Subject: Contact gauge for our slurry pump sets

Hello,

We build pump sets for starch and fibre slurry. We need a dial pressure gauge with two adjustable electric contacts, mounted on a flange. It must start the pump at a low limit and stop it at a high one. The slurry is mildly acidic and sets hard in narrow passages, so it mustn't get into the gauge.

The gauge bolts to a vertical DN50 PN25-40 raised-face branch to EN 1092-1. It reads 0 to 2.5 MPa in steps of 0.05, to class 1.6, and survives the usual 25% over full scale. The contacts switch relay coils of up to 30 VA at 380 V.

Operators set both limits from the front with the gauge closed, pushing with no more than 15 N. Either limit must go anywhere from 0.3 to 2.0 MPa, and the two as close as 0.2 MPa. A contact should close within one scale step of its setting and mustn't chatter. The cable must unplug.

A guard limits the height to 210 mm above the branch face. Apart from the cable, nothing may stand more than 100 mm from the branch's centreline. The branches are light and the pumps shake them, so please stay under 4 kg.

The sets stand under a roof at -10 to 50 °C and get splashed. If something bursts inside, it mustn't be thrown at the person reading the dial.

We expect to take 2,000 a year, and the factory cost should stay below 150 euros.

Regards,
Purchasing, pump sets

The designer's answer:

**What the branch and the guard leave me**

The branch fixes the flange: 165 mm across, 20 mm thick, four 18 mm holes on 125 mm and a 102 mm raised face. That is about 3 kg of steel, so everything above it has to weigh less than 1 kg. The worst pressure is 1.25 × 2.5 = 3.125 MPa. Class 1.6 allows an error of 0.04 MPa.

A 160 mm dial would read more easily, but its bezel would be about 171 mm across. With its lower edge 71 mm above the face, to leave spanner room, it would end at 242 mm. The guard allows 210, so I take a 100 mm case. With its 111 mm bezel and its axis at 126.5 mm, it ends at 182 mm.

The contacts could sit in a box beside the case, but an 80 mm box next to a 50 mm radius reaches 130 mm from the centreline. I stack them in front of the dial under a raised window instead, which puts the knob's front at 80.5 mm. A pressure transmitter with relays would need a supply and electronics, and the cost aim speaks against it. Contacts moved by the pointer need neither.

**Keeping slurry out and pressure in**

A plain bore would clog, so a foil closes the flange and silicone oil carries the pressure on. The foil is 316, 0.1 mm thick and free over 57 mm. A flat foil would need about 3 × 193,000 × 0.1 × 1³ / 28.5⁴ = 0.09 MPa to move 1 mm at its centre, twice the permitted error. Four pressed rings of waves, 0.5 mm high, let it unfold instead of stretching.

Behind it I cut a bed with the same waves on a 2° cone, 1 mm deep at the centre. The foil can displace π × 28.5² × 1.0 / 3 = 850 mm³ before it lies down. I estimate that the tube and cold oil take 500, still to be tested. If oil is lost, the bed carries the foil.

A channel 1 mm wide joins the fill port to the central bore, so the port stays open even with the foil down. A 4 mm ball under an M5 screw closes it.

A neck turned in one piece with the flange would mean cutting away more than 4 kg of 316 for each gauge. At 150 euros that is out, so a separate neck is welded on. The gauge screws into it with M20 × 1.5 and a copper washer, so seal and gauge can be leak tested apart. At 3.125 MPa the washer's full area gives 3.125 × π × 17.5² / 4 = 750 N, which is light work for 12 mm of thread. An M4 set screw keeps the stem from turning.

**From 3.5 mm of tube to 270° of pointer**

The Bourdon tube is a flat oval of 14 × 3 mm with a 0.6 mm wall, rolled to a 34 mm radius over 245°. Its flat side spans 11 mm, so it bears about 2.5 × 11² / (2 × 0.6²) = 420 MPa at full scale and 525 at 125%. Annealed 316 would yield. I specify hard-drawn tube with a yield of 800 MPa, stress relieved after rolling. A thicker wall would lower the stress, but would also uncurl less.

The tip moves about 3.5 mm. A crank alone can't turn a pointer through more than half a turn, so I need gears. The link pulls a sector at a radius of 7.75 mm and swings it 28°. Its 154-tooth pitch drives a 16-tooth pinion, and 28 × 9.625 gives about 270°. A hairspring keeps the teeth on one flank.

Two adjustments take up scatter. A slot in the tube's end piece sets where the sector rests, and a slider in the sector's tail sets the span. The pointer is pushed onto a 1:30 taper, which sets zero.

**Two limits on one axis**

Each limit is a brass set arm with its own needle, silver contact and magnet. Each has a light bronze contact arm, turned by a spiral spring. An insulating pin on the pointer lifts the low contact open as pressure rises, and lets the high one follow until it closes. The silver faces meet when the pointer is under the needle. The magnet pulls in an iron rivet over the last fraction of a millimetre, so the contact snaps. Its holder screws in and out to set how firmly.

A wave washer holds each set arm by friction. An insulating peg keeps the arms asin(3.25 / 13) = 14.5° apart, or 0.13 MPa.

The low, high and common conductors are stacked on a moulded base, with a bridge and a spacer between them. The bridge is 4.2 mm thick, for 4 mm of creepage. The live needles pass 3.4 mm in front of the stop pin and 4.5 mm in front of the pointer.

The knob sits in the middle of the window. Pressing it 3 mm lowers a plastic finger beside the setting pins, and turning it then pushes one arm round. If the finger lands on a pin, its leaf bends 1.5 mm at about 2 N. The return spring has three active coils of 0.6 mm wire at about 1.44 N/mm. From a free length of 10.6 mm it gives 4.9 N at rest and 9.2 N pressed.

With a metal knob, only the plastic finger and some distance would stand between the hand and 380 V. So knob and bush are plastic too, and the knob, glued to the spindle's knurl, closes over its end with 1.2 mm. The bush is thinnest at its O-ring's groove, where 0.8 mm round the bore leaves 15 mm². Its nut, tightened to 0.2 N·m, pulls with about 125 N. That makes 9 MPa, and the plastic bears about 100.

**A thin shell, open to the back**

Case and bezel are drawn from 0.8 mm sheet. Cast stainless ones with 3 mm walls would add about 0.47 kg and take the gauge past 4 kg. Slurry never touches them, so they are 304, and only the seal, socket, tube and its end piece are 316. Four bayonet lugs draw the bezel down on a 3 mm sponge gasket. Alone they would let it be opened by hand, with 380 V behind it. A screw that only reached behind the case's rim would still let the bezel turn and tip off. So an M3 screw, in a nut welded over one of the bezel's slots, bars the lug's way out. It overlaps the lug by 1.1 mm, or 0.7 if the bezel sits off centre. The bezel then turns by 4° at most, where it needs 17° to come free, and all four lugs go on holding it down. A toothed washer keeps the screw from shaking loose. A 20 mm rubber plug in the back has 100 times the area of the 2 mm bore that feeds the tube, so a burst vents away from the reader.

**Making 2,000 a year**

Stamping dies for every flat part would be spread over too few pieces. Plates, sector, link, dial and arms are laser cut, then reamed, hobbed or formed where needed. That asks for stock thicknesses and for holes clear of bends. Metal pins, posts, hubs and pinion are turned, with ductile brass or 304 where an end is riveted. The moulded insulators, knob and bush are flame-retardant glass-filled PBT, window and finger polycarbonate, and their complicated shapes pay for the tools. They need draft and cored sections.

I buy the standard screws, magnets, silver contacts, O-rings, wave washers and a four-pole M12 connector. Three poles serve the contacts and one the earth.

**Order of assembly**

Neck and foil are welded to the flange, and the seal is leak tested. Tube and end piece are welded to the socket and tested, and the movement is joined to them in the open. This unit goes aslant into the case and is welded there. The gauge is screwed into the neck, evacuated and filled. Connector, dial and pointer follow, and the gauge is calibrated, with dial and pointer lifted off to reach the link screws. Then come the contact unit and its wiring, and last the window with its knob, the bezel, its screw and the plug.

**Check against the brief**

One need is missed, the air round the contacts, and it holds up the release.

- Branch: met, to the EN 1092-1 sizes.
- Scale: 0 to 2.5 MPa in steps of 0.05, met. The marks fill the whole 270° arc, with a figure every 0.5 MPa, and the stop pin holds the pointer on the first. If it stood one division up, nothing below 0.05 MPa would be read. Class 1.6 is to be tested.
- 25% over: 525 MPa against 800 by the sum above; to be tested. The sum leaves out fatigue and the tube's ends, which welding softens; both have to be worked out. Just past full scale the pointer lands on the contact unit's foot, so its taper has to carry the overload; whether it slips is still to be calculated.
- Slurry kept out: by a welded foil; every seal is to be leak tested.
- Limits: met. The low one goes from zero to 2.36 MPa, the high one from 0.14 to 2.5, and they come within 0.13 of each other; 0.3 to 2.0 and 0.2 are asked. The push is 9.2 N of the 15 allowed, or about 11 if the finger lands on a pin; the O-ring's friction adds to that and is to be tested.
- Closing within a step, no chatter: to be tested. I estimate that the contacts part 2% of the scale after they would without magnets.
- 380 V, 30 VA: missed. I aim for 3 mm of air, but a contact arm passes the other limit's tab at about 1.7 mm. The tabs must stand further from the passing arms, until 3 mm is left in every setting; the room for that has to be worked out, and the model doesn't have it yet. The switching itself is to be tested. At the knob no metal can be touched.
- Unpluggable cable: met, though the receptacle has no key against turning. Before release, the case's hole must get a flat and the receptacle one to match.
- Height 182 mm of 210, reach 82.5 mm of 100 (the flange's edge), mass 3.6 kg of 4: met.
- Temperature, splashing and bursting: to be tested.
- Cost: not costed; the 150 euros must be checked before release. The welded neck, 304 shell, laser-cut parts and contacts without electronics serve it.

The bezel comes off only with a screwdriver, and the plug must be pulled first. A warning that says so isn't in the model yet and must be added.

Some weak spots stay open. The wave washers settle from 14 N to about 9, which I expect still holds the arms; on a shaking pump that has to be worked out and tested. The pointer's taper has no shoulder, so its height depends on the push. A set arm hides the figure behind it; the buyer has still to be asked whether that will do.

design.py (build123d, millimetres) builds the pieces and their assembly, and ends with product, the parts list, where each made piece names the folder of its shop programs. Part 1 of 2:

FILE: design.py
"""Electric contact pressure gauge, 0 to 2.5 MPa, on a flanged diaphragm seal."""
from math import acos, asin, atan2, cos, degrees, dist, pi, radians, sin, sqrt, tan

from build123d import *


# Seal: heights above the floor. The flange mates with EN 1092-1 DN50 PN25-40.
FLANGE_D, FLANGE_H, FACE_D, FACE_H, BOLT_CIRCLE, BOLT_D = 165, 20, 102, 2, 125, 18
SPIGOT_D, SPIGOT_L, OIL_D, BED_HOLE = 12, 6, 3, 2
FOIL_D, FOIL_T, WAVE_START, WAVE_PITCH, WAVE_H, WAVES = 61, 0.1, 6, 5, 0.5, 4
RECESS_D, RECESS_H, BED_D, BED_SLOPE = 62, 0.6, 57, 2  # the foil sweeps 0.85 cm3 before it lies on its bed; tube and cold oil take 0.5
FILL_R, FILL_ANGLE, FILL_THREAD, FILL_HEAD = 27, 197, 5, (9.5, 2.75, 2.7)  # the fill screw's head: across, high, crown
FILL_L, BALL_D, SEAT_D, SEAT_DEPTH, FILL_DRILL, FILL_TAP, CHANNEL_W, CHANNEL_Z = 8, 4, 1.5, 10, 4.2, 8.4, 1, 2.3
TAG_D, TAG_HOLE, TAG_T = 69, 30.5, 0.5
NECK_D, NECK_AF, HEX_FOOT, NECK_TOP = 30, 27, 27, 46
LOCK_Z, LOCK_THREAD, LOCK_L, LOCK_SINK = 40, 4, 3, 5.2  # a set screw keeps the stem from working loose
STEM_D, STEM_PITCH, STEM_L, NOSE_D, NOSE_L, WASHER_D, WASHER_T = 20, 1.5, 20, 6, 3, 17.5, 2  # gauge connection M20 x 1.5 and its washer, to EN 837-1
STEM_BORE, BORE_L, NECK_RELIEF, NOSE_PLAY = 4.5, 63, 3, 1
RELIEF_D, COLLAR_Z, FLATS_AF, FLATS_Z = 17.5, 49.5, 17, (53, 69)
BLOCK_D, BLOCK_Z = 24, (75, 108.5)
AXIS_H = 126.5

# Head: x to the right, y up from the pointer's axis, z forward from the stem's axis.
CASE_D, CASE_T, BEZEL_D, BEZEL_HOLE, BEZEL_R = 100, 0.8, 111, 96.2, 4
CASE_BACK, CASE_RIM, CASE_R, RIM_D, RIM_R = -18, 22, 4, 108.6, 1.6
LUG_W, LUG_ENTRY, RAMP_H, DETENT_H, SKIRT, STEM_HOLE = 5, 17, 1.2, 0.3, 6, 24.4  # bayonet and stem hole
LATCH_ANGLE, LATCH_Z, TOOTHED_T = 8, 21.4, 0.5  # a screw across one bayonet slot bars the lug's way out; its washer keeps it off the rim
VENT_D, VENT_AT = 20, (0, 25)  # a rubber plug in the back blows out if the tube bursts
GASKET_D, GASKET_HOLE, GASKET_T, GASKET_GAP = 108, 90.5, 3, 2  # soft closed-cell sponge, 40 kPa as squeezed
WINDOW_D, WINDOW_T, WINDOW_FRONT, WINDOW_DRAFT, WINDOW_FLAT, WINDOW_R, BRIM_T = 95, 2.5, 67, 1, 44.5, (2.5, 1), 3
WINDOW_Z = CASE_RIM + GASKET_GAP
PLUG_ANGLE, PLUG_THREAD, PLUG_NUT_AF, PLUG_NUT_H = -45, 12, 14, 2.5
PAD_R, PAD_Z, PLUG_D, SEAL_T, SEAL_GAP = 49.3, (9, 13), 15, 1, 0.8  # a flat in the wall seats the receptacle's sealing washer
CASE_HOLES = [(STEM_HOLE, -90), (PLUG_THREAD + 0.2, PLUG_ANGLE)]

# Bourdon tube and movement
TUBE_R, TUBE_ARC, TUBE_W, TUBE_H, TUBE_WALL = 34, 245, 14, 3, 0.6
TUBE_X, TUBE_FLAT, TUBE_FLAT_H, TUBE_PLAY, CROSS_D = -7, 9, 10, 0.2, 2
PLATE_T, REAR_Z, FRONT_Z, SECTOR_Z, PLATE_EDGE, END_PLAY = 1, 6, 12, 9, 4, 0.1
MOUNTS, MOUNT_STEP, MOUNT_TAP, MOUNT_DRILL = [(-6, -23), (6, -23)], -29, 7, 9
EARTH, EARTH_SEAT, EARTH_TAP, EARTH_DRILL, LUG_T = (0, -33), 11, 5.3, 6.2, 0.5
M3, M3_CORE, M3_CLEAR, M3_NUT, M2_NUT, M8_NUT = 3, 2.5, 3.4, (3, 5.5, 2.4), (2, 4, 1.6), (8, 13, 4)  # nuts: thread, flats, height
MODULE, PINION_TEETH, WHEEL_TEETH, SECTOR_TEETH, BACKLASH = 0.3, 16, 154, 21, 0.03
SECTOR_ANGLE, TAIL_ANGLE, TAIL_R, TAIL_SLOT = -30, 215, 7.75, 3
PIVOT_D, PLAY, CUT_PLAY, SECTOR_SEAT, COLUMN_D, POST_D, TENON_D = 2.5, 0.05, 0.2, 4, 5, 6, 3
LINK_T, LINK_W, LINK_HOLE, LINK_THREAD, CAP_L, CAP_REACH, CAP_SLOT = 0.8, 6, 3.5, 2, 16, 8, 5
SLIDER_T, SLIDER_W = 1.5, 8.4
HAIR_T, HAIR_W, HAIR_SEAT, HAIR_START, HAIR_STEP, HAIR_BENDS, HAIR_TAIL, HAIR_Z = 0.1, 0.8, 4, 2.6, 0.35, 11, 9.5, 7.9
HOOK_R, HOOK_L, NOTCH_D, NOTCH_R, NOTCH_ANGLE, ANCHOR_HOLE = 0.3, 0.65, 1, 1.9, 3, 1  # a spiral's hook bears in a notch in its hub; the coils stand clear
HAIR_FREE, TEETH_Z, POST_TAP, POST_DRILL, RIVET_H, RIVET_LAP = 30, (8.7, 11.4), 5.3, 6.2, 0.3, 0.8  # HAIR_FREE: degrees of preload in each half turn

# Dial and pointer
DIAL_D, DIAL_T, DIAL_Z, DIAL_HOLE, LEAD_HOLE, LEAD_AT = 96, 1, 15, 6, 5.5, (21.4, -34.8)
SCALE_ARC, DIVISIONS, TICK_R, TICK_W, BOLD_W, TICK_DEPTH = 270, 50, (32, 34, 36, 40), 0.45, 0.9, 0.3
FULL_SCALE, FIGURE_R, FIGURE_W, FIGURE_H, FIGURE_T, UNIT_ANGLE = 2.5, 28.3, 2, 4, 0.4, 36
GLYPHS = {  # centres of straight strokes, in half widths and quarter heights; those at an odd height are upright
    "0": [(0, 2), (0, -2), (-1, 1), (-1, -1), (1, 1), (1, -1)],
    "1": [(0, 1), (0, -1)],
    "2": [(0, 2), (1, 1), (0, 0), (-1, -1), (0, -2)],
    "5": [(0, 2), (-1, 1), (0, 0), (1, -1), (0, -2)],
    ".": [(0, -2)],
    "M": [(0, 2), (-1, 1), (-1, -1), (0, 1), (1, 1), (1, -1)],
    "P": [(0, 2), (-1, 1), (-1, -1), (1, 1), (0, 0)],
    "a": [(0, 2), (1, 1), (1, -1), (0, 0), (-1, -1), (0, -2)],
}
POINTER_Z, POINTER_T, POINTER_L, POINTER_ROOT, POINTER_TIP, FAN_R, FAN_W = 17, 0.5, 37.5, 3.2, 0.8, 18.5, 12
STOP_R, STOP_D, STOP_H, STOP_HOLE, WEIGHT_D, WEIGHT_H = 32.5, 2.6, 2.6, 1, 2.6, 0.6
HUB_SEAT, HUB_L, TAPER_D, TAPER = 3.6, 2, 2.4, 1 / 30  # the pointer may seat on its taper 1 higher or 0.6 lower
DRIVER_R, DRIVER_D, DRIVER_L, PEG_D = 12, 2, 18.7, 1.3  # the driver insulates the pointer from the contacts

FEET, FOOT_W, FOOT_T = [(-13, -24.5), (13, -24.5)], 10, 2.5
STUDS, STUD_D, STUD_HOLE, STUD_PILOT = [(0, -13), (0, -24.3)], 4, 4.2, 1.3
FRAME_W, FRAME_TOP, FRAME_END, LABEL_W, LABEL_STEP, LABEL_END, LABEL_T = 11.2, -8, -28, 12.8, -16, -35.8, 1.5
SHELF_Z, SHELF_T, CONTACT_Z, BRIDGE_Z, BRIDGE_T, ARBOR_D, ARBOR_L, ARBOR_SEAT = 22.6, 3, 31.1, 36.6, 4.2, 2, 16, 2
STRIP_T, STRIP_W, EYE_D, EYE_HOLE, JOURNAL_D, WAVE_T, WEB_T, ANCHOR_W = 0.5, 8, 10, 4.4, 4.2, 0.5, 3, 3.4
TOWER_TOP, TOWER_R, BLADE_ROOT = -10.5, 4.5, (-2.4, -0.6)  # the low contact arm swings clear of tower and spring tab up to the pointer's stop
JOURNAL_SEAT, SHIELD_D = 1, 15  # the rating plate shields the knob from the live eyes
TERMINAL, TERMINAL_W, TERMINAL_T = (10, -30.3), 6, 0.8
ARM_T, ARM_W, ARM_L, NEEDLE_W, NEEDLE_L, NEEDLE_Z = 1, 3.5, 29.2, 1, 40.5, 22
LIMIT_R, LIMIT_D, LIMIT_TENON = 13, 3, 1.5  # an insulating peg behind the high set arm keeps the low one off
PIN_AT, PIN_D, PIN_TENON, PIN_TOP, LOBE_D = (3.2, 16.4), 3.2, 1.8, 54.5, 4.8
TAB_W, TAB_END, TAB_LEVEL, TIP_R, TIP_D, TIP_SHANK = 5.6, 14.6, 4, 16.5, 2, 1.2
TAPE_T, TAPE_W, TAPE_L, FLAG_START = 0.8, 1.5, 6.5, 11.6
MAGNET_R, MAGNET_D, HOLDER_D, HOLDER_PITCH, HOLDER_L, BARREL_D, BARREL_L = 20.7, 2, 4, 0.5, 7.6, 5.6, 4
MAGNET_GAP, SPIRAL_W, SPIRAL_TAIL = 1.2, 0.6, 1.5  # the contacts snap, and part 2% of the scale later; their springs are weaker than the pointer's
BLADE_T, BLADE_W, BLADE_L, BLADE_BEND, BLADE_Z, FLAG_H, COLLET_SEAT, ARMATURE_D, ARMATURE_H = 0.3, 1.5, 23, 0.6, 0.5, 6.3, 3.2, 1.5, 0.9
LOW_SET, HIGH_SET, FINGER_SET = 36, 0, -137  # anticlockwise from the top

# Setting knob
KNOB_D, KNOB_Z, KNOB_FLOOR, KNOB_FRONT, KNOB_RECESS, KNOB_DISH, KNOB_CAP, BUSH_D, BUSH_T = 13.6, 72.3, 75.5, 80.5, 8, 0.8, 1.2, 16.5, 2
BUSH_Z, BUSH_THREAD, BUSH_PITCH, BUSH_BORE, GUIDE_D, STROKE, LEAD_IN = 60, 8, 0.75, 5, 10, 3, 0.3
SPRING_D, SPRING_WIRE, SPRING_Z, RING_BORE, RING_CORD, RING_Z = 7, 0.6, 68.3, 3.2, 1, 66.1  # the O-ring is squeezed 10% and runs in silicone grease
GROOVE_D, GROOVE_W = 6.6, 1.5  # the bush's thread relief holds the O-ring that seals it in the window
SHAFT_D, KNURL_D, SHAFT_FLAT, CLIP_D, CLIP_T, SLOT_W, SLOT_DEPTH = 4, 3.95, 1.6, 3.2, 0.6, 1, 0.8
FINGER_Z, FINGER_L, FINGER_T, FINGER_HUB, PADDLE_L, PADDLE_Z = 57.3, 18.3, 1.2, 7.5, 3, PIN_TOP + STROKE / 2


def around(r, angle, about=(0, 0)):
    return about[0] + r * cos(radians(angle)), about[1] + r * sin(radians(angle))


STEM_Z = COLLAR_Z - STEM_L + NOSE_L
NECK_FLOOR = STEM_Z - WASHER_T
POINT = radians(118 / 2)  # of a drill
FILL_AT, SEAT_Z = around(FILL_R, FILL_ANGLE), FLANGE_H - SEAT_DEPTH
BALL_Z = SEAT_Z - FILL_DRILL / 2 / tan(POINT) + BALL_D / 2 / sin(POINT)
FILL_Z = BALL_Z + BALL_D / 2 + FILL_L  # the head stands clear, so the screw bears on the ball
TAG_TILT = degrees(atan2(FILL_Z + FILL_HEAD[1] - FLANGE_H, TAG_D / 2 + FILL_R - FILL_HEAD[0] / 2 + FILL_HEAD[2]))  # the tag lies on that head
TIP_ANGLE = 270 - TUBE_ARC
TUBE_TIP = around(TUBE_R, TIP_ANGLE, (TUBE_X, 0))
TUBE_PIVOT = around(TUBE_R * sin(radians(TUBE_ARC / 2)) / radians(TUBE_ARC / 2), 270 - TUBE_ARC / 2, (TUBE_X, 0))  # the tip swings about the arc's centroid
SECTOR_AT = around(MODULE * (PINION_TEETH + WHEEL_TEETH) / 2, SECTOR_ANGLE)
SECTOR_REST = SECTOR_ANGLE + 180 - 6 * 360 / WHEEL_TEETH
LINK_TOP, LINK_FOOT = around(CAP_REACH, TIP_ANGLE - 90, TUBE_TIP), around(TAIL_R, SECTOR_REST + TAIL_ANGLE, SECTOR_AT)
LINK_L = dist(LINK_TOP, LINK_FOOT)
ANCHOR_R = HAIR_START + HAIR_BENDS * HAIR_STEP + HAIR_T / 2
COLUMNS = [(-ANCHOR_R - 0.2, HAIR_TAIL - COLUMN_D / 2 - 0.5), (22, -21.5)]  # the hairspring's tail runs through the first
HOOK_AT = (HAIR_START - HOOK_R - HOOK_L, -HOOK_R)
PINION_TURN = SECTOR_ANGLE + 180 / PINION_TEETH
PINION_NOTCH, COLLET_NOTCH = around(NOTCH_R, -NOTCH_ANGLE - PINION_TURN), around(NOTCH_R, -NOTCH_ANGLE)
DIAL_FACE = DIAL_Z + DIAL_T
ZERO = SCALE_ARC / 2  # the stop pin holds the pointer on the first mark
STOP_AT = around(STOP_D / 2 + (POINTER_ROOT + (POINTER_TIP - POINTER_ROOT) * STOP_R / POINTER_L) / 2, ZERO + 180, around(STOP_R, ZERO + 90))
SWEEP = ZERO + SCALE_ARC / 2
ARBOR_Z = SHELF_Z + SHELF_T - ARBOR_SEAT
LOW_Z = BRIDGE_Z + BRIDGE_T + TERMINAL_T
SPACER_T = 2 * (ARM_T + WAVE_T) + WEB_T
HIGH_Z = LOW_Z + SPACER_T - ARM_T
LABEL_Z = LOW_Z + SPACER_T + TERMINAL_T
TAB_X = ARM_W / 2 + ARM_T  # inner face of a set arm's tab
TIP_H = TAB_X + DRIVER_D / 2  # the silver faces meet when the pointer is under the needle
FLAG_X = DRIVER_D / 2 + TAPE_T
HOLDER_X = ARMATURE_H - FLAG_X + MAGNET_GAP
BLADE_X = FLAG_X + BLADE_T + BLADE_BEND
COMMON_LEAD, ANCHOR_DROP = (0, LABEL_END + 3), BRIDGE_Z - CONTACT_Z + TAB_LEVEL + 0.5
CUPS, CUP_END = [around(2.5, 45 + 90 * k) for k in range(4)], -8.5  # solder cups of the receptacle
CUT = Mode.SUBTRACT


def rod(d, z0, z1, at=(0, 0), mode=Mode.ADD):
    with Locations((*at, (z0 + z1) / 2)):
        Cylinder(d / 2, abs(z1 - z0), mode=mode)


def bore(d, z0, z1, at=(0, 0)):
    rod(d, z0, z1, at, CUT)


def drilled(d, z0, z1, at=(0, 0)):
    """A blind hole that ends in the drill's point, beyond z1."""
    bore(d, z0, z1, at)
    with Locations(Plane((*at, z1), z_dir=(0, 0, z1 - z0))):
        Cone(d / 2, 0, d / 2 / tan(POINT), align=(Align.CENTER, Align.CENTER, Align.MIN), mode=CUT)


def block(x, y, z, mode=Mode.ADD):
    with Locations(tuple(sum(side) / 2 for side in (x, y, z))):
        Box(*(abs(b - a) for a, b in (x, y, z)), mode=mode)


def holes(d, *places):
    with Locations(*places):
        Circle(d / 2, mode=CUT)


def rim(part, z, d):
    """The round edge of that diameter at that height."""
    return [e for e in part.edges().filter_by(GeomType.CIRCLE) if abs(e.arc_center.Z - z) + abs(2 * e.radius - d) < 0.001]


def rivet_end(d, z, way, blank, core=0):
    """An upset head on a tenon, or the plain length that it is made from."""
    head = d + RIVET_LAP
    length = RIVET_H * (head**2 - core**2) / (d**2 - core**2) if blank else RIVET_H
    rod(d if blank else head, z, z + way * length)


def cut_rivet(hole, sheet, way, blank, core=0):
    """A tenon swelled and headed in a laser-cut hole, or the thinner, longer one that it is made from."""
    if blank:
        metal = sheet * (hole**2 - core**2) + RIVET_H * ((hole + RIVET_LAP) ** 2 - core**2)
        rod(hole - CUT_PLAY, 0, way * metal / ((hole - CUT_PLAY) ** 2 - core**2))
    else:
        rod(hole, 0, way * sheet)
        rivet_end(hole, way * sheet, way, blank)


def taper(z0, z1, extra=0, mode=Mode.ADD):
    """The pointer's seat, at heights above the pointer's back."""
    with Locations((0, 0, z0)):
        Cone(*((TAPER_D + extra - (z + HUB_L) * TAPER) / 2 for z in (z0, z1)), z1 - z0, align=(Align.CENTER, Align.CENTER, Align.MIN), mode=mode)


def tube_turn(sweep):
    """How far the tube uncurls to bring the pointer so far from its stop pin."""
    def bearing(p):
        return atan2(p[1] - TUBE_PIVOT[1], p[0] - TUBE_PIVOT[0])

    foot = around(TAIL_R, SECTOR_REST + TAIL_ANGLE + sweep * PINION_TEETH / WHEEL_TEETH, SECTOR_AT)
    a, b = dist(TUBE_PIVOT, LINK_TOP), dist(TUBE_PIVOT, foot)
    return degrees(bearing(foot) + acos((a**2 + b**2 - LINK_L**2) / (2 * a * b)) - bearing(LINK_TOP))


def band(path, t):
    """The section of sheet t thick along its middle line."""
    side = Wire(path.edges()).offset_2d(t / 2, side=Side.LEFT, closed=False)
    other = Wire(path.edges()).offset_2d(t / 2, side=Side.RIGHT, closed=False)
    ends = sorted((other @ 0, other @ 1), key=lambda p: (p - side @ 0).length)
    return Face(Wire([*side.edges(), *other.edges(), Edge.make_line(side @ 0, ends[0]), Edge.make_line(side @ 1, ends[1])]))


def bent(points, t, radius):
    with BuildLine() as path:
        FilletPolyline(*points, radius=radius + t / 2)
    return band(path.line, t)


def rounded(points, radius):
    """A plate that runs round these points."""
    with BuildSketch() as plate:
        Polygon(*points, align=None)
        offset(amount=radius)
    return plate.sketch


def gear(teeth, count):
    """The root circle with so many 20 degree involute teeth about +x."""
    pitch, pressure = MODULE * teeth / 2, radians(20)
    flank = []
    for r in (pitch - 1.3 * MODULE, pitch, pitch + MODULE):
        roll = acos(min(1, pitch * cos(pressure) / r))
        flank.append(around(r, degrees((pi * MODULE / 2 - BACKLASH) / 2 / pitch + tan(pressure) - pressure - tan(roll) + roll)))
    with BuildSketch() as tooth:
        with BuildLine():
            side = ThreePointArc(*flank)
            mirror(side, Plane.XZ)
            for x, y in flank[::2]:
                Line((x, y), (x, -y))
        make_face()
    with BuildSketch() as wheel:
        Circle(pitch - 1.25 * MODULE)
        with PolarLocations(0, count, -(count // 2) * 360 / teeth, count * 360 / teeth):
            add(tooth.sketch)
    return wheel.sketch


# Diaphragm seal
def foil_line(radius):
    """Middle line of the corrugated foil."""
    with BuildLine() as line:
        end = Line((0, 0), (WAVE_START, 0))
        for _ in range(WAVES):
            for run, rise in ((0.25, 0.5), (0.5, 0), (0.25, -0.5)):
                end = TangentArc(end @ 1, end @ 1 + Vector(run * WAVE_PITCH, rise * WAVE_H), tangent=end % 1)
        Line(end @ 1, (radius, 0))
    return line.line


def bed_line():
    """The foil's waves, pressed in to a shallow cone: the bed that bears it under vacuum, overload or loss of oil."""
    return Pos(BED_D / 2, RECESS_H) * Rot(Z=-BED_SLOPE) * Pos(-BED_D / 2, 0) * Wire(foil_line(BED_D / 2).edges())


def make_flange():
    bed = bed_line()
    with BuildPart() as flange:
        rod(FACE_D, 0, FACE_H)
        rod(FLANGE_D, FACE_H, FLANGE_H)
        chamfer(rim(flange, FACE_H, FLANGE_D), 2)
        chamfer(rim(flange, FLANGE_H, FLANGE_D), 0.4)
        with BuildSketch(Plane.XZ):
            with BuildLine():
                add(bed)
                Polyline(bed @ 0, ((bed @ 0).X, 0), (RECESS_D / 2, 0), (RECESS_D / 2, RECESS_H), bed @ 1)
            make_face()
        revolve(axis=Axis.Z, mode=CUT)
        bore(SPIGOT_D, FLANGE_H - SPIGOT_L, FLANGE_H)
        bore(BED_HOLE, 0, FLANGE_H)
        with BuildSketch():  # this channel keeps the fill port open while the foil lies on its bed
            SlotCenterPoint(around(FILL_R / 2, FILL_ANGLE), FILL_AT, CHANNEL_W)
        extrude(amount=CHANNEL_Z, mode=CUT)
        bore(SEAT_D, 0, FLANGE_H, FILL_AT)
        drilled(FILL_DRILL, FLANGE_H, SEAT_Z, FILL_AT)  # its point is the ball's seat
        bore(FILL_THREAD, FLANGE_H - FILL_TAP, FLANGE_H, FILL_AT)
        with PolarLocations(BOLT_CIRCLE / 2, 4, 45):
            Hole(BOLT_D / 2)
    return flange.part


def make_diaphragm(radius=FOIL_D / 2):
    with BuildPart() as foil:
        with BuildSketch(Plane.XZ):
            add(band(foil_line(radius), FOIL_T))
        revolve(axis=Axis.Z)
    return foil.part

def make_neck(milled=True):
    with BuildPart() as neck:
        rod(SPIGOT_D - PLAY, FLANGE_H - SPIGOT_L + 0.2, FLANGE_H)
        rod(NECK_AF - 0.2, FLANGE_H, HEX_FOOT)
        rod(NECK_D, HEX_FOOT, NECK_TOP)
        chamfer(rim(neck, NECK_TOP, NECK_D), 1.5)
        bore(STEM_D, NECK_FLOOR, NECK_TOP)
        bore(STEM_D + 0.3, NECK_FLOOR, NECK_FLOOR + NECK_RELIEF)
        bore(NOSE_D + NOSE_PLAY, STEM_Z - NOSE_L - NOSE_PLAY, NECK_FLOOR)
        bore(OIL_D, 0, NECK_TOP)
        if milled:
            with BuildSketch():
                RegularPolygon(NECK_AF / 2, 6, major_radius=False)
            extrude(amount=NECK_TOP, mode=Mode.INTERSECT)
            with Locations(Plane.XZ.offset(NECK_AF / 2) * Pos(0, LOCK_Z)):
                CounterSinkHole(LOCK_THREAD / 2, LOCK_SINK / 2, NECK_AF / 2, 90)
    return neck.part


def make_tag():
    with BuildPart() as tag:
        rod(TAG_D, 0, TAG_T)
        bore(TAG_HOLE, 0, TAG_T)
    return tag.part

def make_socket(milled=True):
    root, side = AXIS_H - TUBE_R, (-BLOCK_D, BLOCK_D)
    with BuildPart() as socket:
        rod(NOSE_D, STEM_Z - NOSE_L, STEM_Z)
        rod(STEM_D, STEM_Z, NECK_TOP)
        rod(RELIEF_D, NECK_TOP, COLLAR_Z)
        rod(STEM_D, COLLAR_Z, BLOCK_Z[0])
        rod(BLOCK_D, *BLOCK_Z)
        chamfer(rim(socket, STEM_Z, STEM_D), 1)
        if milled:
            drilled(STEM_BORE, 0, STEM_Z - NOSE_L + BORE_L)
            for way in (-1, 1):
                block((way * FLATS_AF / 2, way * BLOCK_D), side, FLATS_Z, CUT)
            block(side, (-BLOCK_D, -REAR_Z), (AXIS_H + MOUNT_STEP, AXIS_H), CUT)  # seat of the movement
            block((-BLOCK_D, -TUBE_FLAT), side, (root - TUBE_FLAT_H / 2, root + TUBE_FLAT_H / 2), CUT)
            with BuildSketch(Plane.YZ.offset(TUBE_X)):
                with Locations((0, root)):
                    SlotOverall(TUBE_W + TUBE_PLAY, TUBE_H + TUBE_PLAY)
            extrude(amount=-BLOCK_D, mode=CUT)
            with Locations(Location((TUBE_X, 0, root), (0, -90, 0))):
                Hole(CROSS_D / 2, -TUBE_X)
            with Locations(*[Plane.XZ.offset(REAR_Z) * Pos(x, AXIS_H + y) for x, y in MOUNTS]):
                Hole(M3 / 2, MOUNT_TAP)
                Hole(M3_CORE / 2, MOUNT_DRILL)
            block(side, (-BLOCK_D, -EARTH_SEAT), (AXIS_H + EARTH[1] - 5, AXIS_H), CUT)  # seat of the earth screw
            with Locations(Plane.XZ.offset(EARTH_SEAT) * Pos(EARTH[0], AXIS_H + EARTH[1])):
                Hole(M3 / 2, EARTH_TAP)
                Hole(M3_CORE / 2, EARTH_DRILL)
    return socket.part


# Measuring system
def make_tube():
    with BuildPart() as tube:
        with BuildSketch(Plane.YZ):
            with Locations((-TUBE_R, 0)):
                SlotOverall(TUBE_W, TUBE_H, rotation=90)
                SlotOverall(TUBE_W - 2 * TUBE_WALL, TUBE_H - 2 * TUBE_WALL, rotation=90, mode=CUT)
        revolve(axis=Axis((0, 0, 0), (0, 0, -1)), revolution_arc=TUBE_ARC)
    return tube.part


def lug_plan():
    """Its slot takes up the scatter of the rolled tube: it sets where the sector rests."""
    with BuildSketch() as plan:
        with Locations((0, -CAP_REACH)):
            SlotCenterToCenter(CAP_SLOT, LINK_W, 90)
        with Locations((0, -2 * PLATE_T)):
            Rectangle(LINK_W, CAP_REACH - 2 * PLATE_T, align=(Align.CENTER, Align.MAX))
        with Locations((0, -CAP_REACH)):
            SlotCenterToCenter(CAP_SLOT, LINK_THREAD + CUT_PLAY, 90, mode=CUT)
    return plan.sketch


def make_end_piece():
    level = SECTOR_Z + PLATE_T / 2
    with BuildPart() as cap:
        with BuildSketch(Plane.YZ):
            add(bent([(-PLATE_T / 2, -CAP_L / 2), (-PLATE_T / 2, level), (-3 * PLATE_T, level)], PLATE_T, PLATE_T))
        extrude(amount=LINK_W / 2, both=True)
        extrude(Pos(Z=SECTOR_Z) * lug_plan(), PLATE_T)
    return cap.part


def make_span_slider():
    """The nut of the span adjustment. Its eye rides on the sector's arbor, so it can neither turn nor drop."""
    with BuildPart() as slider:
        with BuildSketch():
            SlotCenterPoint((-TAIL_R / 2 - TAIL_SLOT / 4, 0), (0, 0), SLIDER_W)
            with Locations((-TAIL_R, 0)):
                SlotCenterToCenter(TAIL_SLOT, COLUMN_D + CUT_PLAY, mode=CUT)
            holes(LINK_THREAD, (0, 0))
        extrude(amount=SLIDER_T)
    return slider.part


def make_link():
    with BuildPart() as link:
        with BuildSketch():
            SlotCenterPoint((LINK_L / 2, 0), (0, 0), LINK_W)
            holes(LINK_HOLE, (0, 0), (LINK_L, 0))
        extrude(amount=LINK_T)
    return link.part


def make_link_screw(slotted=True):
    shoulder = LINK_T + 2 * END_PLAY
    with BuildPart() as screw:
        rod(LINK_THREAD, -3.2, -PLATE_T)
        rod(LINK_THREAD - 0.5, -PLATE_T, 0)
        rod(LINK_HOLE - PLAY, 0, shoulder)
        rod(5, shoulder, shoulder + 1.6)
        if slotted:
            block((-3, 3), (-SLOT_W / 2, SLOT_W / 2), (shoulder + 1.6 - SLOT_DEPTH, 4), CUT)
    return screw.part


def make_rear_plate():
    with BuildPart() as plate:
        with BuildSketch():
            add(rounded([COLUMNS[0], *FEET, COLUMNS[1], SECTOR_AT], PLATE_EDGE))
            holes(PIVOT_D, (0, 0), SECTOR_AT)
            holes(TENON_D, *COLUMNS, *FEET)
            holes(M3_CLEAR, *MOUNTS)
        extrude(amount=PLATE_T)
    return plate.part


def make_front_plate():
    with BuildPart() as plate:
        with BuildSketch():
            add(rounded([COLUMNS[0], COLUMNS[1], SECTOR_AT], PLATE_EDGE))
            holes(PIVOT_D, (0, 0), SECTOR_AT)
            holes(TENON_D, *COLUMNS)
        extrude(amount=PLATE_T)
    return plate.part


def make_column(blank=False):
    with BuildPart() as column:
        rod(COLUMN_D, REAR_Z + PLATE_T, FRONT_Z)
        rod(TENON_D - PLAY, REAR_Z, FRONT_Z + PLATE_T)
        rivet_end(TENON_D - PLAY, REAR_Z, -1, blank)
        rivet_end(TENON_D - PLAY, FRONT_Z + PLATE_T, 1, blank)
        with Locations(Plane.XZ.offset(COLUMN_D / 2) * Pos(0, HAIR_Z)):
            Hole(ANCHOR_HOLE / 2, COLUMN_D)
    return column.part


def make_dial_post(blank=False):
    with BuildPart() as post:
        rod(POST_D, REAR_Z + PLATE_T, DIAL_Z)
        rod(TENON_D - PLAY, REAR_Z, DIAL_Z)
        rivet_end(TENON_D - PLAY, REAR_Z, -1, blank)
        bore(M3, DIAL_Z - POST_TAP, DIAL_Z)
        bore(M3_CORE, DIAL_Z - POST_DRILL, DIAL_Z)
    return post.part


def make_pinion(hobbed=True):
    tight = 0.012
    start = -HUB_L - (PIVOT_D - PLAY - TAPER_D - tight) / TAPER
    with BuildPart() as pinion:
        rod(PIVOT_D - PLAY, REAR_Z - 0.2, POINTER_Z + start)
        rod(HAIR_SEAT, REAR_Z + PLATE_T + END_PLAY, FRONT_Z - END_PLAY)
        with Locations((0, 0, POINTER_Z)):
            taper(start, POINTER_T + RIVET_H, tight)
        with BuildSketch(Plane.XY.offset(TEETH_Z[0])):
            add(gear(PINION_TEETH, PINION_TEETH)) if hobbed else Circle(MODULE * (PINION_TEETH / 2 + 1))
        extrude(amount=TEETH_Z[1] - TEETH_Z[0])
        if hobbed:
            bore(NOTCH_D, REAR_Z, HAIR_Z + HAIR_W / 2, PINION_NOTCH)
    return pinion.part


def make_sector(hobbed=True):
    half = SECTOR_TEETH * 180 / WHEEL_TEETH
    with BuildPart() as sector:
        with BuildSketch():
            add(gear(WHEEL_TEETH, SECTOR_TEETH)) if hobbed else Circle(MODULE * (WHEEL_TEETH / 2 + 1))
            Polygon((0, 0), around(30, -half), around(30, half), align=None, mode=Mode.INTERSECT)
            Circle(PLATE_EDGE + 0.5)
            tail = TAIL_R + TAIL_SLOT / 2
            SlotCenterPoint(around(tail / 2, TAIL_ANGLE), around(tail, TAIL_ANGLE), LINK_W)
            SlotCenterPoint(around(TAIL_R, TAIL_ANGLE), around(tail, TAIL_ANGLE), LINK_THREAD + CUT_PLAY, mode=CUT)  # span adjustment
            holes(SECTOR_SEAT, (0, 0))
        extrude(amount=PLATE_T)
    return sector.part


def make_sector_arbor(blank=False):
    with BuildPart() as arbor:
        rod(PIVOT_D - PLAY, REAR_Z - 0.2, FRONT_Z + PLATE_T + 0.2)
        rod(COLUMN_D, REAR_Z + PLATE_T + END_PLAY, SECTOR_Z)
        rod(SECTOR_SEAT - PLAY, SECTOR_Z, SECTOR_Z + PLATE_T)
        rod(3.2, SECTOR_Z, FRONT_Z - END_PLAY)
        rivet_end(SECTOR_SEAT - PLAY, SECTOR_Z + PLATE_T, 1, blank, 3.2)
    return arbor.part


def hair_radii():
    return [HAIR_START + (k + 0.5) * HAIR_STEP for k in range(HAIR_BENDS)]


def make_hairspring(width=HAIR_W, tail=HAIR_TAIL):
    with BuildLine() as spiral:
        hook = Line(HOOK_AT, Vector(HOOK_AT) + Vector(HOOK_L, 0))
        arc = JernArc(hook @ 1, hook % 1, HOOK_R, 90)
        for radius in hair_radii():
            arc = JernArc(arc @ 1, arc % 1, radius, 180)
        Line(arc @ 1, arc @ 1 + (arc % 1) * tail)
    with BuildPart() as spring:
        with BuildSketch():
            add(band(spiral.line, HAIR_T))
        extrude(amount=width / 2, both=True)
    return spring.part


def ticks():
    """Angle, inner and outer radius, and width of each mark; the first is the zero."""
    marks = []
    for k in range(DIVISIONS + 1):
        angle = 90 + SCALE_ARC / 2 - k * SCALE_ARC / DIVISIONS
        bold = k % 10 == 0
        marks.append((angle, TICK_R[2 if bold or k % 2 else 1], TICK_R[3], TICK_W))
        if bold:
            marks.append((angle, TICK_R[0], TICK_R[2], BOLD_W))
    return marks


def figures():
    """Centre, width and height of each stroke of the scale's figures and its unit."""
    words = [(f"{FULL_SCALE * k / DIVISIONS:g}", 90 + SCALE_ARC / 2 - k * SCALE_ARC / DIVISIONS, FIGURE_W / 2 + 0.6) for k in range(0, DIVISIONS + 1, 10)]
    strokes = []
    for word, angle, step in [*words, ("MPa", UNIT_ANGLE, FIGURE_W + 0.6)]:
        x, y = around(FIGURE_R, angle)
        for place, letter in enumerate(word):
            middle = x + (place - (len(word) - 1) / 2) * step
            for across, up in GLYPHS[letter]:
                centre = (middle + across * (FIGURE_W - FIGURE_T) / 2, y + up * (FIGURE_H - FIGURE_T) / 4)
                width = FIGURE_T if up % 2 or letter == "." else FIGURE_W
                strokes.append((centre, width, (FIGURE_H + FIGURE_T) / 2 if up % 2 else FIGURE_T))
    return strokes


def make_dial():
    with BuildPart() as dial:
        with BuildSketch():
            Circle(DIAL_D / 2)
            holes(DIAL_HOLE, (0, 0))
            holes(LEAD_HOLE, LEAD_AT)
            holes(M3_CLEAR, *FEET, EARTH)
            holes(PIN_TENON, STOP_AT)
        extrude(amount=DIAL_T)
        with BuildSketch(Plane.XY.offset(DIAL_T)):
            for angle, inner, outer, width in ticks():
                with Locations(around((inner + outer) / 2, angle)):
                    Rectangle(outer - inner, width, rotation=angle)
            for centre, width, height in figures():
                with Locations(centre):
                    Rectangle(width, height)
        extrude(amount=-TICK_DEPTH, mode=CUT)
    return dial.part


def make_pin(d, length, tenon, sheet, dome, blank):
    """A pin that stands on a sheet and is riveted behind it."""
    with BuildPart() as pin:
        rod(d, 0, length)
        fillet(rim(pin, length, d), dome)
        cut_rivet(tenon, sheet, -1, blank)
    return pin.part


def make_stop_pin(blank=False):
    with BuildPart() as pin:
        add(make_pin(STOP_D, STOP_H, PIN_TENON, DIAL_T, 0.3, blank))
        bore(STOP_HOLE, STOP_H / 2, STOP_H)
    return pin.part


def make_balance_weight(blank=False):
    return make_pin(WEIGHT_D, WEIGHT_H, PEG_D, POINTER_T, 0.3, blank)


def make_driver(blank=False):
    return make_pin(DRIVER_D, DRIVER_L, PEG_D, POINTER_T, 0.5, blank)


def make_pointer():
    with BuildPart() as pointer:
        with BuildSketch() as plan:
            Polygon((-2, -8), (-FAN_W / 2, -FAN_R), (FAN_W / 2, -FAN_R), (2, -8), (2, 0), (-2, 0), align=None)
            Circle(FAN_R, mode=Mode.INTERSECT)
            fillet([v for v in plan.vertices() if abs(v.X) > FAN_W / 3], 1.2)
            Polygon((POINTER_ROOT / 2, 0), (POINTER_TIP / 2, POINTER_L), (-POINTER_TIP / 2, POINTER_L), (-POINTER_ROOT / 2, 0), align=None)
            Circle(4)
            holes(HUB_SEAT, (0, 0))
            holes(PEG_D, (0, DRIVER_R), (0, -DRIVER_R))
        extrude(amount=POINTER_T)
    return pointer.part


def make_pointer_hub(blank=False):
    with BuildPart() as hub:
        rod(5, -HUB_L, 0)
        cut_rivet(HUB_SEAT, POINTER_T, 1, blank, TAPER_D - HUB_L * TAPER)
        taper(-HUB_L, HUB_L, mode=CUT)
    return hub.part


# Contact unit
def frame_plan(width, end):
    """A bar from the pointer's axis downward, round at the top."""
    with BuildSketch() as plan:
        Circle(width / 2)
        Rectangle(width, -end, align=(Align.CENTER, Align.MAX))
    return plan.sketch


def make_base():
    top, wall, near, far = BRIDGE_Z - STRIP_T, 1.8, TOWER_TOP, FEET[0][1] - FOOT_W / 2
    with BuildPart() as base:
        with BuildSketch(Plane.XY.offset(DIAL_FACE)):
            with Locations((0, (near + far) / 2)):
                tower = RectangleRounded(STRIP_W + 1.5, near - far, TOWER_R)
        extrude(amount=top - DIAL_FACE, taper=1)
        block((-FRAME_W, FRAME_W), (far + FOOT_W, 0), (0, SHELF_Z), CUT)  # the pointer's tail passes under it
        with BuildSketch(Plane.XY.offset(DIAL_FACE)):
            SlotCenterPoint((0, FEET[0][1]), FEET[1], FOOT_W)
            holes(M3_CLEAR, *FEET)
        extrude(amount=FOOT_T)
        with BuildSketch(Plane.XY.offset(SHELF_Z)):
            add(frame_plan(STRIP_W, STUDS[0][1]))
        extrude(amount=SHELF_T)
        with BuildSketch(Plane.XY.offset(DIAL_FACE)):
            with Locations((0, (near + far) / 2)):
                RectangleRounded(tower.width - 2 * wall, near - far - 2 * wall, TOWER_R - wall)
        extrude(amount=top - wall - DIAL_FACE, taper=1, mode=CUT)
        with BuildSketch(Plane.XY.offset(top)):
            with Locations(*STUDS):
                Circle(STUD_D / 2)
        extrude(amount=LABEL_Z - 0.3 - top, taper=0.5)
        for stud in STUDS:
            bore(STUD_PILOT, LABEL_Z - 6, LABEL_Z, stud)
        bore(ARBOR_D + PLAY, ARBOR_Z, top)
    return base.part


def make_bridge():
    with BuildPart() as bridge:
        with BuildSketch():
            add(frame_plan(FRAME_W, FRAME_END))
            holes(STUD_HOLE, *STUDS)
        extrude(amount=BRIDGE_T, taper=0.5)
        rod(JOURNAL_D, 0, LOW_Z + ARM_T + WAVE_T + JOURNAL_SEAT - BRIDGE_Z)  # the low set arm turns on this
        bore(ARBOR_D + PLAY, 0, ARBOR_Z + ARBOR_L + 0.2 - BRIDGE_Z)
    return bridge.part


def make_spacer():
    with BuildPart() as spacer:
        with BuildSketch():
            add(frame_plan(FRAME_W, FRAME_END))
        extrude(amount=WEB_T / 2, both=True)
        block((-FRAME_W / 2, FRAME_W / 2), (FRAME_END, FRAME_TOP), (-SPACER_T / 2, SPACER_T / 2))  # its corners stop the set arms
        for way in (-1, 1):
            block((-STRIP_W / 2, STRIP_W / 2), (STUDS[1][1] + 3.5, STUDS[0][1] - 3.5), (way * WEB_T / 2, way * SPACER_T), CUT)  # cored
        rod(JOURNAL_D, 0, SPACER_T / 2 + TERMINAL_T - 0.2)  # the high set arm turns on this
        bore(EYE_HOLE, -SPACER_T, JOURNAL_SEAT + 0.2 - WEB_T / 2)  # blind, so that no path leads through from one arm to the other
        for stud in STUDS:
            bore(STUD_HOLE, -SPACER_T, SPACER_T, stud)
    return spacer.part


def make_rating_plate():
    with BuildPart() as plate:
        with BuildSketch():
            add(frame_plan(FRAME_W, LABEL_END))
            Circle(SHIELD_D / 2)
            Polygon((-LABEL_W / 2, LABEL_END), (LABEL_W / 2, LABEL_END), (LABEL_W / 2, LABEL_STEP - 1), (FRAME_W / 2, LABEL_STEP),
                    (-FRAME_W / 2, LABEL_STEP), (-LABEL_W / 2, LABEL_STEP - 1), align=None)
            holes(1.8, *STUDS)
        extrude(amount=LABEL_T)
    return plate.part


def make_terminal_strip():
    with BuildPart() as strip:
        with BuildSketch():
            Circle(EYE_D / 2)
            add(frame_plan(STRIP_W, TERMINAL[1]))
            SlotCenterPoint(((TERMINAL[0] - 1) / 2, TERMINAL[1]), TERMINAL, TERMINAL_W)
            holes(EYE_HOLE, (0, 0))
            holes(STUD_HOLE, *STUDS)
            holes(3.2, TERMINAL)
        extrude(amount=TERMINAL_T / 2, both=True)
    return strip.part


def common_plan():
    with BuildSketch() as plan:
        with Locations((0, FRAME_TOP - 1)):
            Rectangle(STRIP_W, FRAME_TOP - 2 - LABEL_END, align=(Align.CENTER, Align.MAX))
        holes(STUD_HOLE, *STUDS)
        holes(1.5, COMMON_LEAD)
    return plan.sketch


def make_common_strip():
    y = -ANCHOR_R - STRIP_T / 2
    with BuildPart() as strip:
        extrude(common_plan(), -STRIP_T)
        with BuildSketch(Plane.YZ):  # both contact springs are soldered to this tab
            add(bent([(FRAME_TOP - 1, -STRIP_T / 2), (y, -STRIP_T / 2), (y, -ANCHOR_DROP)], STRIP_T, STRIP_T))
        extrude(amount=ANCHOR_W / 2, both=True)
    return strip.part


def arm_plan(side):
    x, y = side * PIN_AT[0], PIN_AT[1]
    with BuildSketch() as plan:
        Circle(EYE_D / 2)
        Rectangle(ARM_W, ARM_L - 2 * ARM_T, align=(Align.CENTER, Align.MIN))
        with Locations((x, y)):
            Circle(LOBE_D / 2)
        corners = [(0, y - LOBE_D - 1.8), (x + side * LOBE_D / 2 / sqrt(2), y - LOBE_D / 2 / sqrt(2)), (x, y + LOBE_D / 2), (0, y + LOBE_D / 2)]
        Polygon(*corners[::side], align=None)
        holes(EYE_HOLE, (0, 0))
        holes(PIN_TENON, (x, y))
        if side > 0:
            holes(LIMIT_TENON, (0, LIMIT_R))
    return plan.sketch

def make_set_arm(side, level):
    """side: +1 for the high limit, -1 for the low. Its leg reaches back to the needle and carries the contact tab."""
    leg, needle, tab = ARM_L - ARM_T / 2, NEEDLE_Z - level, CONTACT_Z - side * TAB_LEVEL - level
    knee, x = needle + 2.3 * ARM_T, side * (TAB_X + ARM_T / 2)
    with BuildPart() as arm:
        extrude(arm_plan(side), ARM_T, (0, 0, 1))
        with BuildSketch(Plane.YZ):
            add(bent([(ARM_L - 3 * ARM_T, ARM_T / 2), (leg, ARM_T / 2), (leg, knee)], ARM_T, ARM_T))
        extrude(amount=ARM_W / 2, both=True)
        with BuildSketch(Plane.YZ):
            add(bent([(leg, knee), (leg, needle + ARM_T / 2), (NEEDLE_L, needle + ARM_T / 2)], ARM_T, ARM_T))
        extrude(amount=NEEDLE_W / 2, both=True)
        with BuildSketch(Plane.XY.offset(tab)):
            add(bent([(0, leg), (x, leg), (x, TAB_END)], ARM_T, ARM_T))
        extrude(amount=TAB_W / 2, both=True)
        for d, r in ((TIP_SHANK, TIP_R), (HOLDER_D + 0.1, MAGNET_R)):
            with Locations(Location((x, r, tab), (0, 90, 0))):
                Cylinder(d / 2, ARM_T, mode=CUT)
    return arm.part


def make_low_set_arm():
    return make_set_arm(-1, LOW_Z)


def make_high_set_arm():
    return make_set_arm(1, HIGH_Z)


def make_low_pin(blank=False):
    return make_pin(PIN_D, PIN_TOP - LOW_Z - ARM_T, PIN_TENON, ARM_T, 1.2, blank)


def make_high_pin(blank=False):
    return make_pin(PIN_D, PIN_TOP - HIGH_Z - ARM_T, PIN_TENON, ARM_T, 1.2, blank)


def make_limit_stop(blank=False):
    return make_pin(LIMIT_D, HIGH_Z - LOW_Z + 0.5, LIMIT_TENON, ARM_T, 0.3, blank)


def make_magnet_holder(slotted=True):
    with BuildPart() as holder:
        rod(HOLDER_D, 0, HOLDER_L)
        chamfer(rim(holder, 0, HOLDER_D), 0.3)
        bore(MAGNET_D + 0.05, 0, MAGNET_D)
        if slotted:
            block((-3, 3), (-SLOT_W / 2, SLOT_W / 2), (HOLDER_L - SLOT_DEPTH, HOLDER_L), CUT)
    return holder.part


def make_magnet_barrel():
    return make_ring(BARREL_D, HOLDER_D, BARREL_L)

def blade_plan():
    with BuildSketch() as plan:
        Circle(2.8)
        knee, outer = FLAG_START - 1, BLADE_X + BLADE_W
        Polygon(*[(x, 0) for x in BLADE_ROOT], (outer, knee), (outer, BLADE_L), (BLADE_X, BLADE_L), (BLADE_X, knee), align=None)
        holes(COLLET_SEAT + CUT_PLAY, (0, 0))
    return plan.sketch


def make_contact_arm():
    x, z = FLAG_X + BLADE_T / 2, BLADE_Z + BLADE_T / 2
    with BuildPart() as arm:
        extrude(Pos(Z=BLADE_Z) * blade_plan(), BLADE_T)
        with BuildSketch(Plane.XZ.offset(-BLADE_L)):
            add(bent([(BLADE_X + BLADE_W, z), (x, z), (x, FLAG_H)], BLADE_T, BLADE_BEND))
        extrude(amount=BLADE_L - FLAG_START)
        with Locations(Location((x, MAGNET_R, TAB_LEVEL), (0, 90, 0))):
            Cylinder((ARMATURE_D + CUT_PLAY) / 2, BLADE_T, mode=CUT)
    return arm.part


def make_collet(notched=True):
    with BuildPart() as collet:
        rod(COLLET_SEAT, PLAY, BLADE_Z + BLADE_T)
        rod(HAIR_SEAT, BLADE_Z + BLADE_T, BRIDGE_Z - CONTACT_Z - 0.2)
        bore(ARBOR_D + 0.1, 0, BRIDGE_Z)
        if notched:
            bore(NOTCH_D, TAB_LEVEL - SPIRAL_W / 2, BRIDGE_Z, COLLET_NOTCH)
    return collet.part


# Enclosure
def case_line(radius):
    """Middle line of the cup, from the middle of its back to that radius on the rim."""
    wall, back, front = (CASE_D - CASE_T) / 2, CASE_BACK + CASE_T / 2, CASE_RIM - CASE_T / 2
    with BuildLine() as line:
        Polyline((0, back), (wall, back), (wall, front), (radius, front))
        corners = line.vertices().group_by(Axis.X)[1].sort_by(Axis.Y)
        fillet(corners[0], CASE_R - CASE_T / 2)
        fillet(line.vertices().sort_by_distance((wall, front))[0], RIM_R + CASE_T / 2)
    return line.line


def case_shell(radius):
    """The cup as drawn, with the receptacle's flat in its wall."""
    def beyond(inset):
        r, far = PAD_R - inset, CASE_D / 2 + 0.5 - inset
        ramp = (far - r) * (PAD_Z[1] - PAD_Z[0]) / (CASE_D / 2 - PAD_R)
        with BuildPart() as wedge:
            with BuildSketch(Plane.XZ.rotated((0, 0, PLUG_ANGLE))):
                Polygon((r, CASE_BACK), (far, CASE_BACK), (far, PAD_Z[0] + ramp), (r, PAD_Z[0]), align=None)
            extrude(amount=PLUG_D, both=True)
        return wedge.part

    with BuildPart() as shell:
        rod(CASE_D - CASE_T, CASE_BACK + CASE_T / 2, PAD_Z[1] + 1)
        fillet(rim(shell, CASE_BACK + CASE_T / 2, CASE_D - CASE_T), CASE_R - CASE_T / 2)
        add(beyond(CASE_T), mode=Mode.INTERSECT)
        with BuildSketch(Plane.XZ):
            add(band(case_line(radius), CASE_T))
        revolve(axis=Axis.Z)
        add(beyond(0), mode=CUT)
    return shell.part


def make_case():
    with BuildPart() as case:
        add(case_shell(BEZEL_D / 2))
        with BuildSketch(Plane.XY.offset(CASE_BACK)):  # the rim is trimmed to four bayonet lugs
            Circle(RIM_D / 2)
            Rectangle(2 * BEZEL_D, LUG_W)
            Rectangle(LUG_W, 2 * BEZEL_D)
        extrude(amount=CASE_D, mode=Mode.INTERSECT)
        for d, angle in CASE_HOLES:
            with Locations(Rot(Z=angle) * Pos(X=CASE_D / 2) * Rot(Y=90)):
                Cylinder(d / 2, 10, mode=CUT)
        bore(VENT_D, CASE_BACK, 0, VENT_AT)
    return case.part


def bezel_line(end):
    wall, front = (BEZEL_D - CASE_T) / 2, WINDOW_Z + BRIM_T + CASE_T / 2
    with BuildLine() as line:
        FilletPolyline((0, front), (wall, front), (wall, end), radius=BEZEL_R - CASE_T / 2)
    return line.line


def bayonet_slot():
    """Along the skirt and up it: the lug's seat, a hump that the gasket keeps it behind, the ramp and the way in."""
    seat, end, roof, mouth = CASE_RIM - CASE_T, LUG_W / 2 + 0.1, CASE_RIM + 0.5, CASE_RIM - SKIRT - 1
    near, far = LUG_ENTRY - 3.5, LUG_ENTRY + 3.5
    return [(-end, roof), (-end, seat), (end, seat), (end + 1.5, seat + DETENT_H), (near, seat - RAMP_H), (near, mouth), (far, mouth), (far, roof)]


def make_bezel():
    with BuildPart() as bezel:
        with BuildSketch(Plane.XZ):
            add(band(bezel_line(CASE_RIM - SKIRT), CASE_T))
        revolve(axis=Axis.Z)
        bore(BEZEL_HOLE, 0, WINDOW_FRONT)
        with BuildSketch(*[Plane.YZ.rotated((0, 0, 90 * k)) for k in range(4)]):
            Polygon(*bayonet_slot(), align=None)
        extrude(amount=BEZEL_D, mode=CUT)
        with Locations(Rot(Z=LATCH_ANGLE) * Pos(BEZEL_D / 2, 0, LATCH_Z) * Rot(Y=90)):
            Cylinder(M3_CLEAR / 2, 10, mode=CUT)
    return bezel.part


def make_gasket():
    with BuildPart() as gasket:
        rod(GASKET_D, 0, GASKET_T)
        bore(GASKET_HOLE, 0, GASKET_T)
    return gasket.part


def dome(inset, corner):
    """The window's outside, or with inset its inside: a drafted drum with a sloping flat at the bottom."""
    height = WINDOW_FRONT - WINDOW_Z
    with BuildPart() as drum:
        with BuildSketch():
            Circle(WINDOW_D / 2 - inset)
        extrude(amount=height - inset, taper=WINDOW_DRAFT)
        fillet(drum.faces().sort_by(Axis.Z)[-1].edges(), corner)
        split(bisect_by=Plane((0, inset - WINDOW_FLAT, height), z_dir=(0, cos(radians(4)), -sin(radians(4)))))
    return drum.part


def make_window():
    with BuildPart() as window:
        rod(GASKET_D, 0, BRIM_T)
        fillet(rim(window, BRIM_T, GASKET_D), 2.6)
        add(dome(0, WINDOW_R[0]))
        fillet(window.faces().filter_by(Plane.XY).sort_by(Axis.Z)[1].inner_wires()[0].edges(), 0.6)
        add(dome(WINDOW_T, WINDOW_R[1]), mode=CUT)
        bore(BUSH_THREAD + 0.2, 0, WINDOW_FRONT)
        chamfer(rim(window, WINDOW_FRONT - WINDOW_Z, BUSH_THREAD + 0.2), LEAD_IN)
    return window.part


def make_bush():
    with BuildPart() as bush:
        rod(BUSH_THREAD, BUSH_Z, WINDOW_FRONT - GROOVE_W)
        rod(GROOVE_D, BUSH_Z, WINDOW_FRONT)
        rod(BUSH_D, WINDOW_FRONT, WINDOW_FRONT + BUSH_T)
        rod(GUIDE_D, WINDOW_FRONT, KNOB_FLOOR - STROKE)  # the knob bottoms on this
        chamfer(rim(bush, WINDOW_FRONT + BUSH_T, BUSH_D), 0.6)
        chamfer(rim(bush, BUSH_Z, BUSH_THREAD), 0.5)
        bore(BUSH_BORE, BUSH_Z, KNOB_FLOOR)
        bore(SPRING_D + 0.5, SPRING_Z, KNOB_FLOOR)
        chamfer(rim(bush, SPRING_Z, BUSH_BORE), LEAD_IN)
    return bush.part


def make_spindle(milled=True):
    end, shoulder, top = FINGER_Z - CLIP_T - 1, BUSH_Z + END_PLAY, KNOB_FRONT - KNOB_DISH - KNOB_CAP - 0.2
    with BuildPart() as spindle:
        rod(SHAFT_D - PLAY, end, FINGER_Z - CLIP_T - 0.05)
        rod(CLIP_D, end, FINGER_Z)
        rod(SHAFT_D - PLAY, FINGER_Z, shoulder)
        rod(BUSH_BORE - PLAY, shoulder, RING_Z - 0.7 * RING_CORD)
        rod(RING_BORE, BUSH_Z, KNOB_FLOOR)
        rod(BUSH_BORE - PLAY, RING_Z + 0.7 * RING_CORD, KNOB_FLOOR)
        rod(KNURL_D, KNOB_FLOOR, top)  # a straight knurl, glued into the knob
        chamfer(rim(spindle, top, KNURL_D), 0.3)
        if milled:
            for way in (-1, 1):
                block((way * SHAFT_FLAT, way * 3), (-3, 3), (end, shoulder), CUT)
    return spindle.part


def make_knob():
    with BuildPart() as knob:
        with BuildSketch(Plane.XY.offset(KNOB_Z)):
            Circle(KNOB_D / 2)
        extrude(amount=KNOB_FRONT - KNOB_Z, taper=1)
        fillet(knob.faces().sort_by(Axis.Z)[-1].edges(), 2)
        bore(GUIDE_D + 0.5, KNOB_Z, KNOB_FLOOR)
        bore(SHAFT_D, KNOB_Z, KNOB_FRONT - KNOB_DISH - KNOB_CAP)  # closed, so that no hand can touch the spindle
        bore(KNOB_RECESS, KNOB_FRONT - KNOB_DISH, KNOB_FRONT)
    return knob.part


def make_finger():
    """Of plastic, since it pushes live pins. Its arm is a leaf: pressed onto the top of a pin, it gives with 2 N. z = 0 is the back of its hub."""
    with BuildPart() as finger:
        with BuildSketch() as plan:
            Polygon((1.5, 0), (1.3, FINGER_L - 4), (0.8, FINGER_L), (-0.8, FINGER_L), (-1.3, FINGER_L - 4), (-1.5, 0), align=None)
            fillet(plan.vertices().group_by(Axis.Y)[-1], 0.5)
        extrude(amount=FINGER_T)
        extrude(plan.sketch, PADDLE_Z - FINGER_Z)
        block((-2, 2), (0, FINGER_L - PADDLE_L), (PADDLE_Z - FINGER_Z, 0), CUT)  # only the tip reaches back to the pins
        rod(FINGER_HUB, 0, BUSH_Z - FINGER_Z)
        with BuildSketch():
            Circle((SHAFT_D + 0.1) / 2)
            Rectangle(2 * SHAFT_FLAT + 0.15, 2 * SHAFT_D, mode=Mode.INTERSECT)
        extrude(amount=BUSH_Z - FINGER_Z, mode=CUT)
    return finger.part


def make_ring(d, hole, height):
    with BuildPart() as ring:
        rod(d, 0, height)
        bore(hole, 0, height)
    return ring.part


def make_rod(d, height):
    with BuildPart() as pin:
        rod(d, 0, height)
    return pin.part


def make_knob_spring():
    return make_ring(SPRING_D, SPRING_D - 2 * SPRING_WIRE, KNOB_FLOOR - SPRING_Z)


# Bought parts
def make_screw(d, length, head, height, crown, drive):
    with BuildPart() as screw:
        rod(head, 0, height)
        fillet(rim(screw, height, head), crown)
        rod(d, -length, 0)
        with BuildSketch(Plane.XY.offset(height)):
            if drive == "socket":
                RegularPolygon(d / 3, 6, major_radius=False)
            elif drive == "slot":
                Rectangle(head, d / 4)
            else:
                Rectangle(d, d / 5)
                Rectangle(d / 5, d)
        extrude(amount=-height / 2, mode=CUT)
    return screw.part
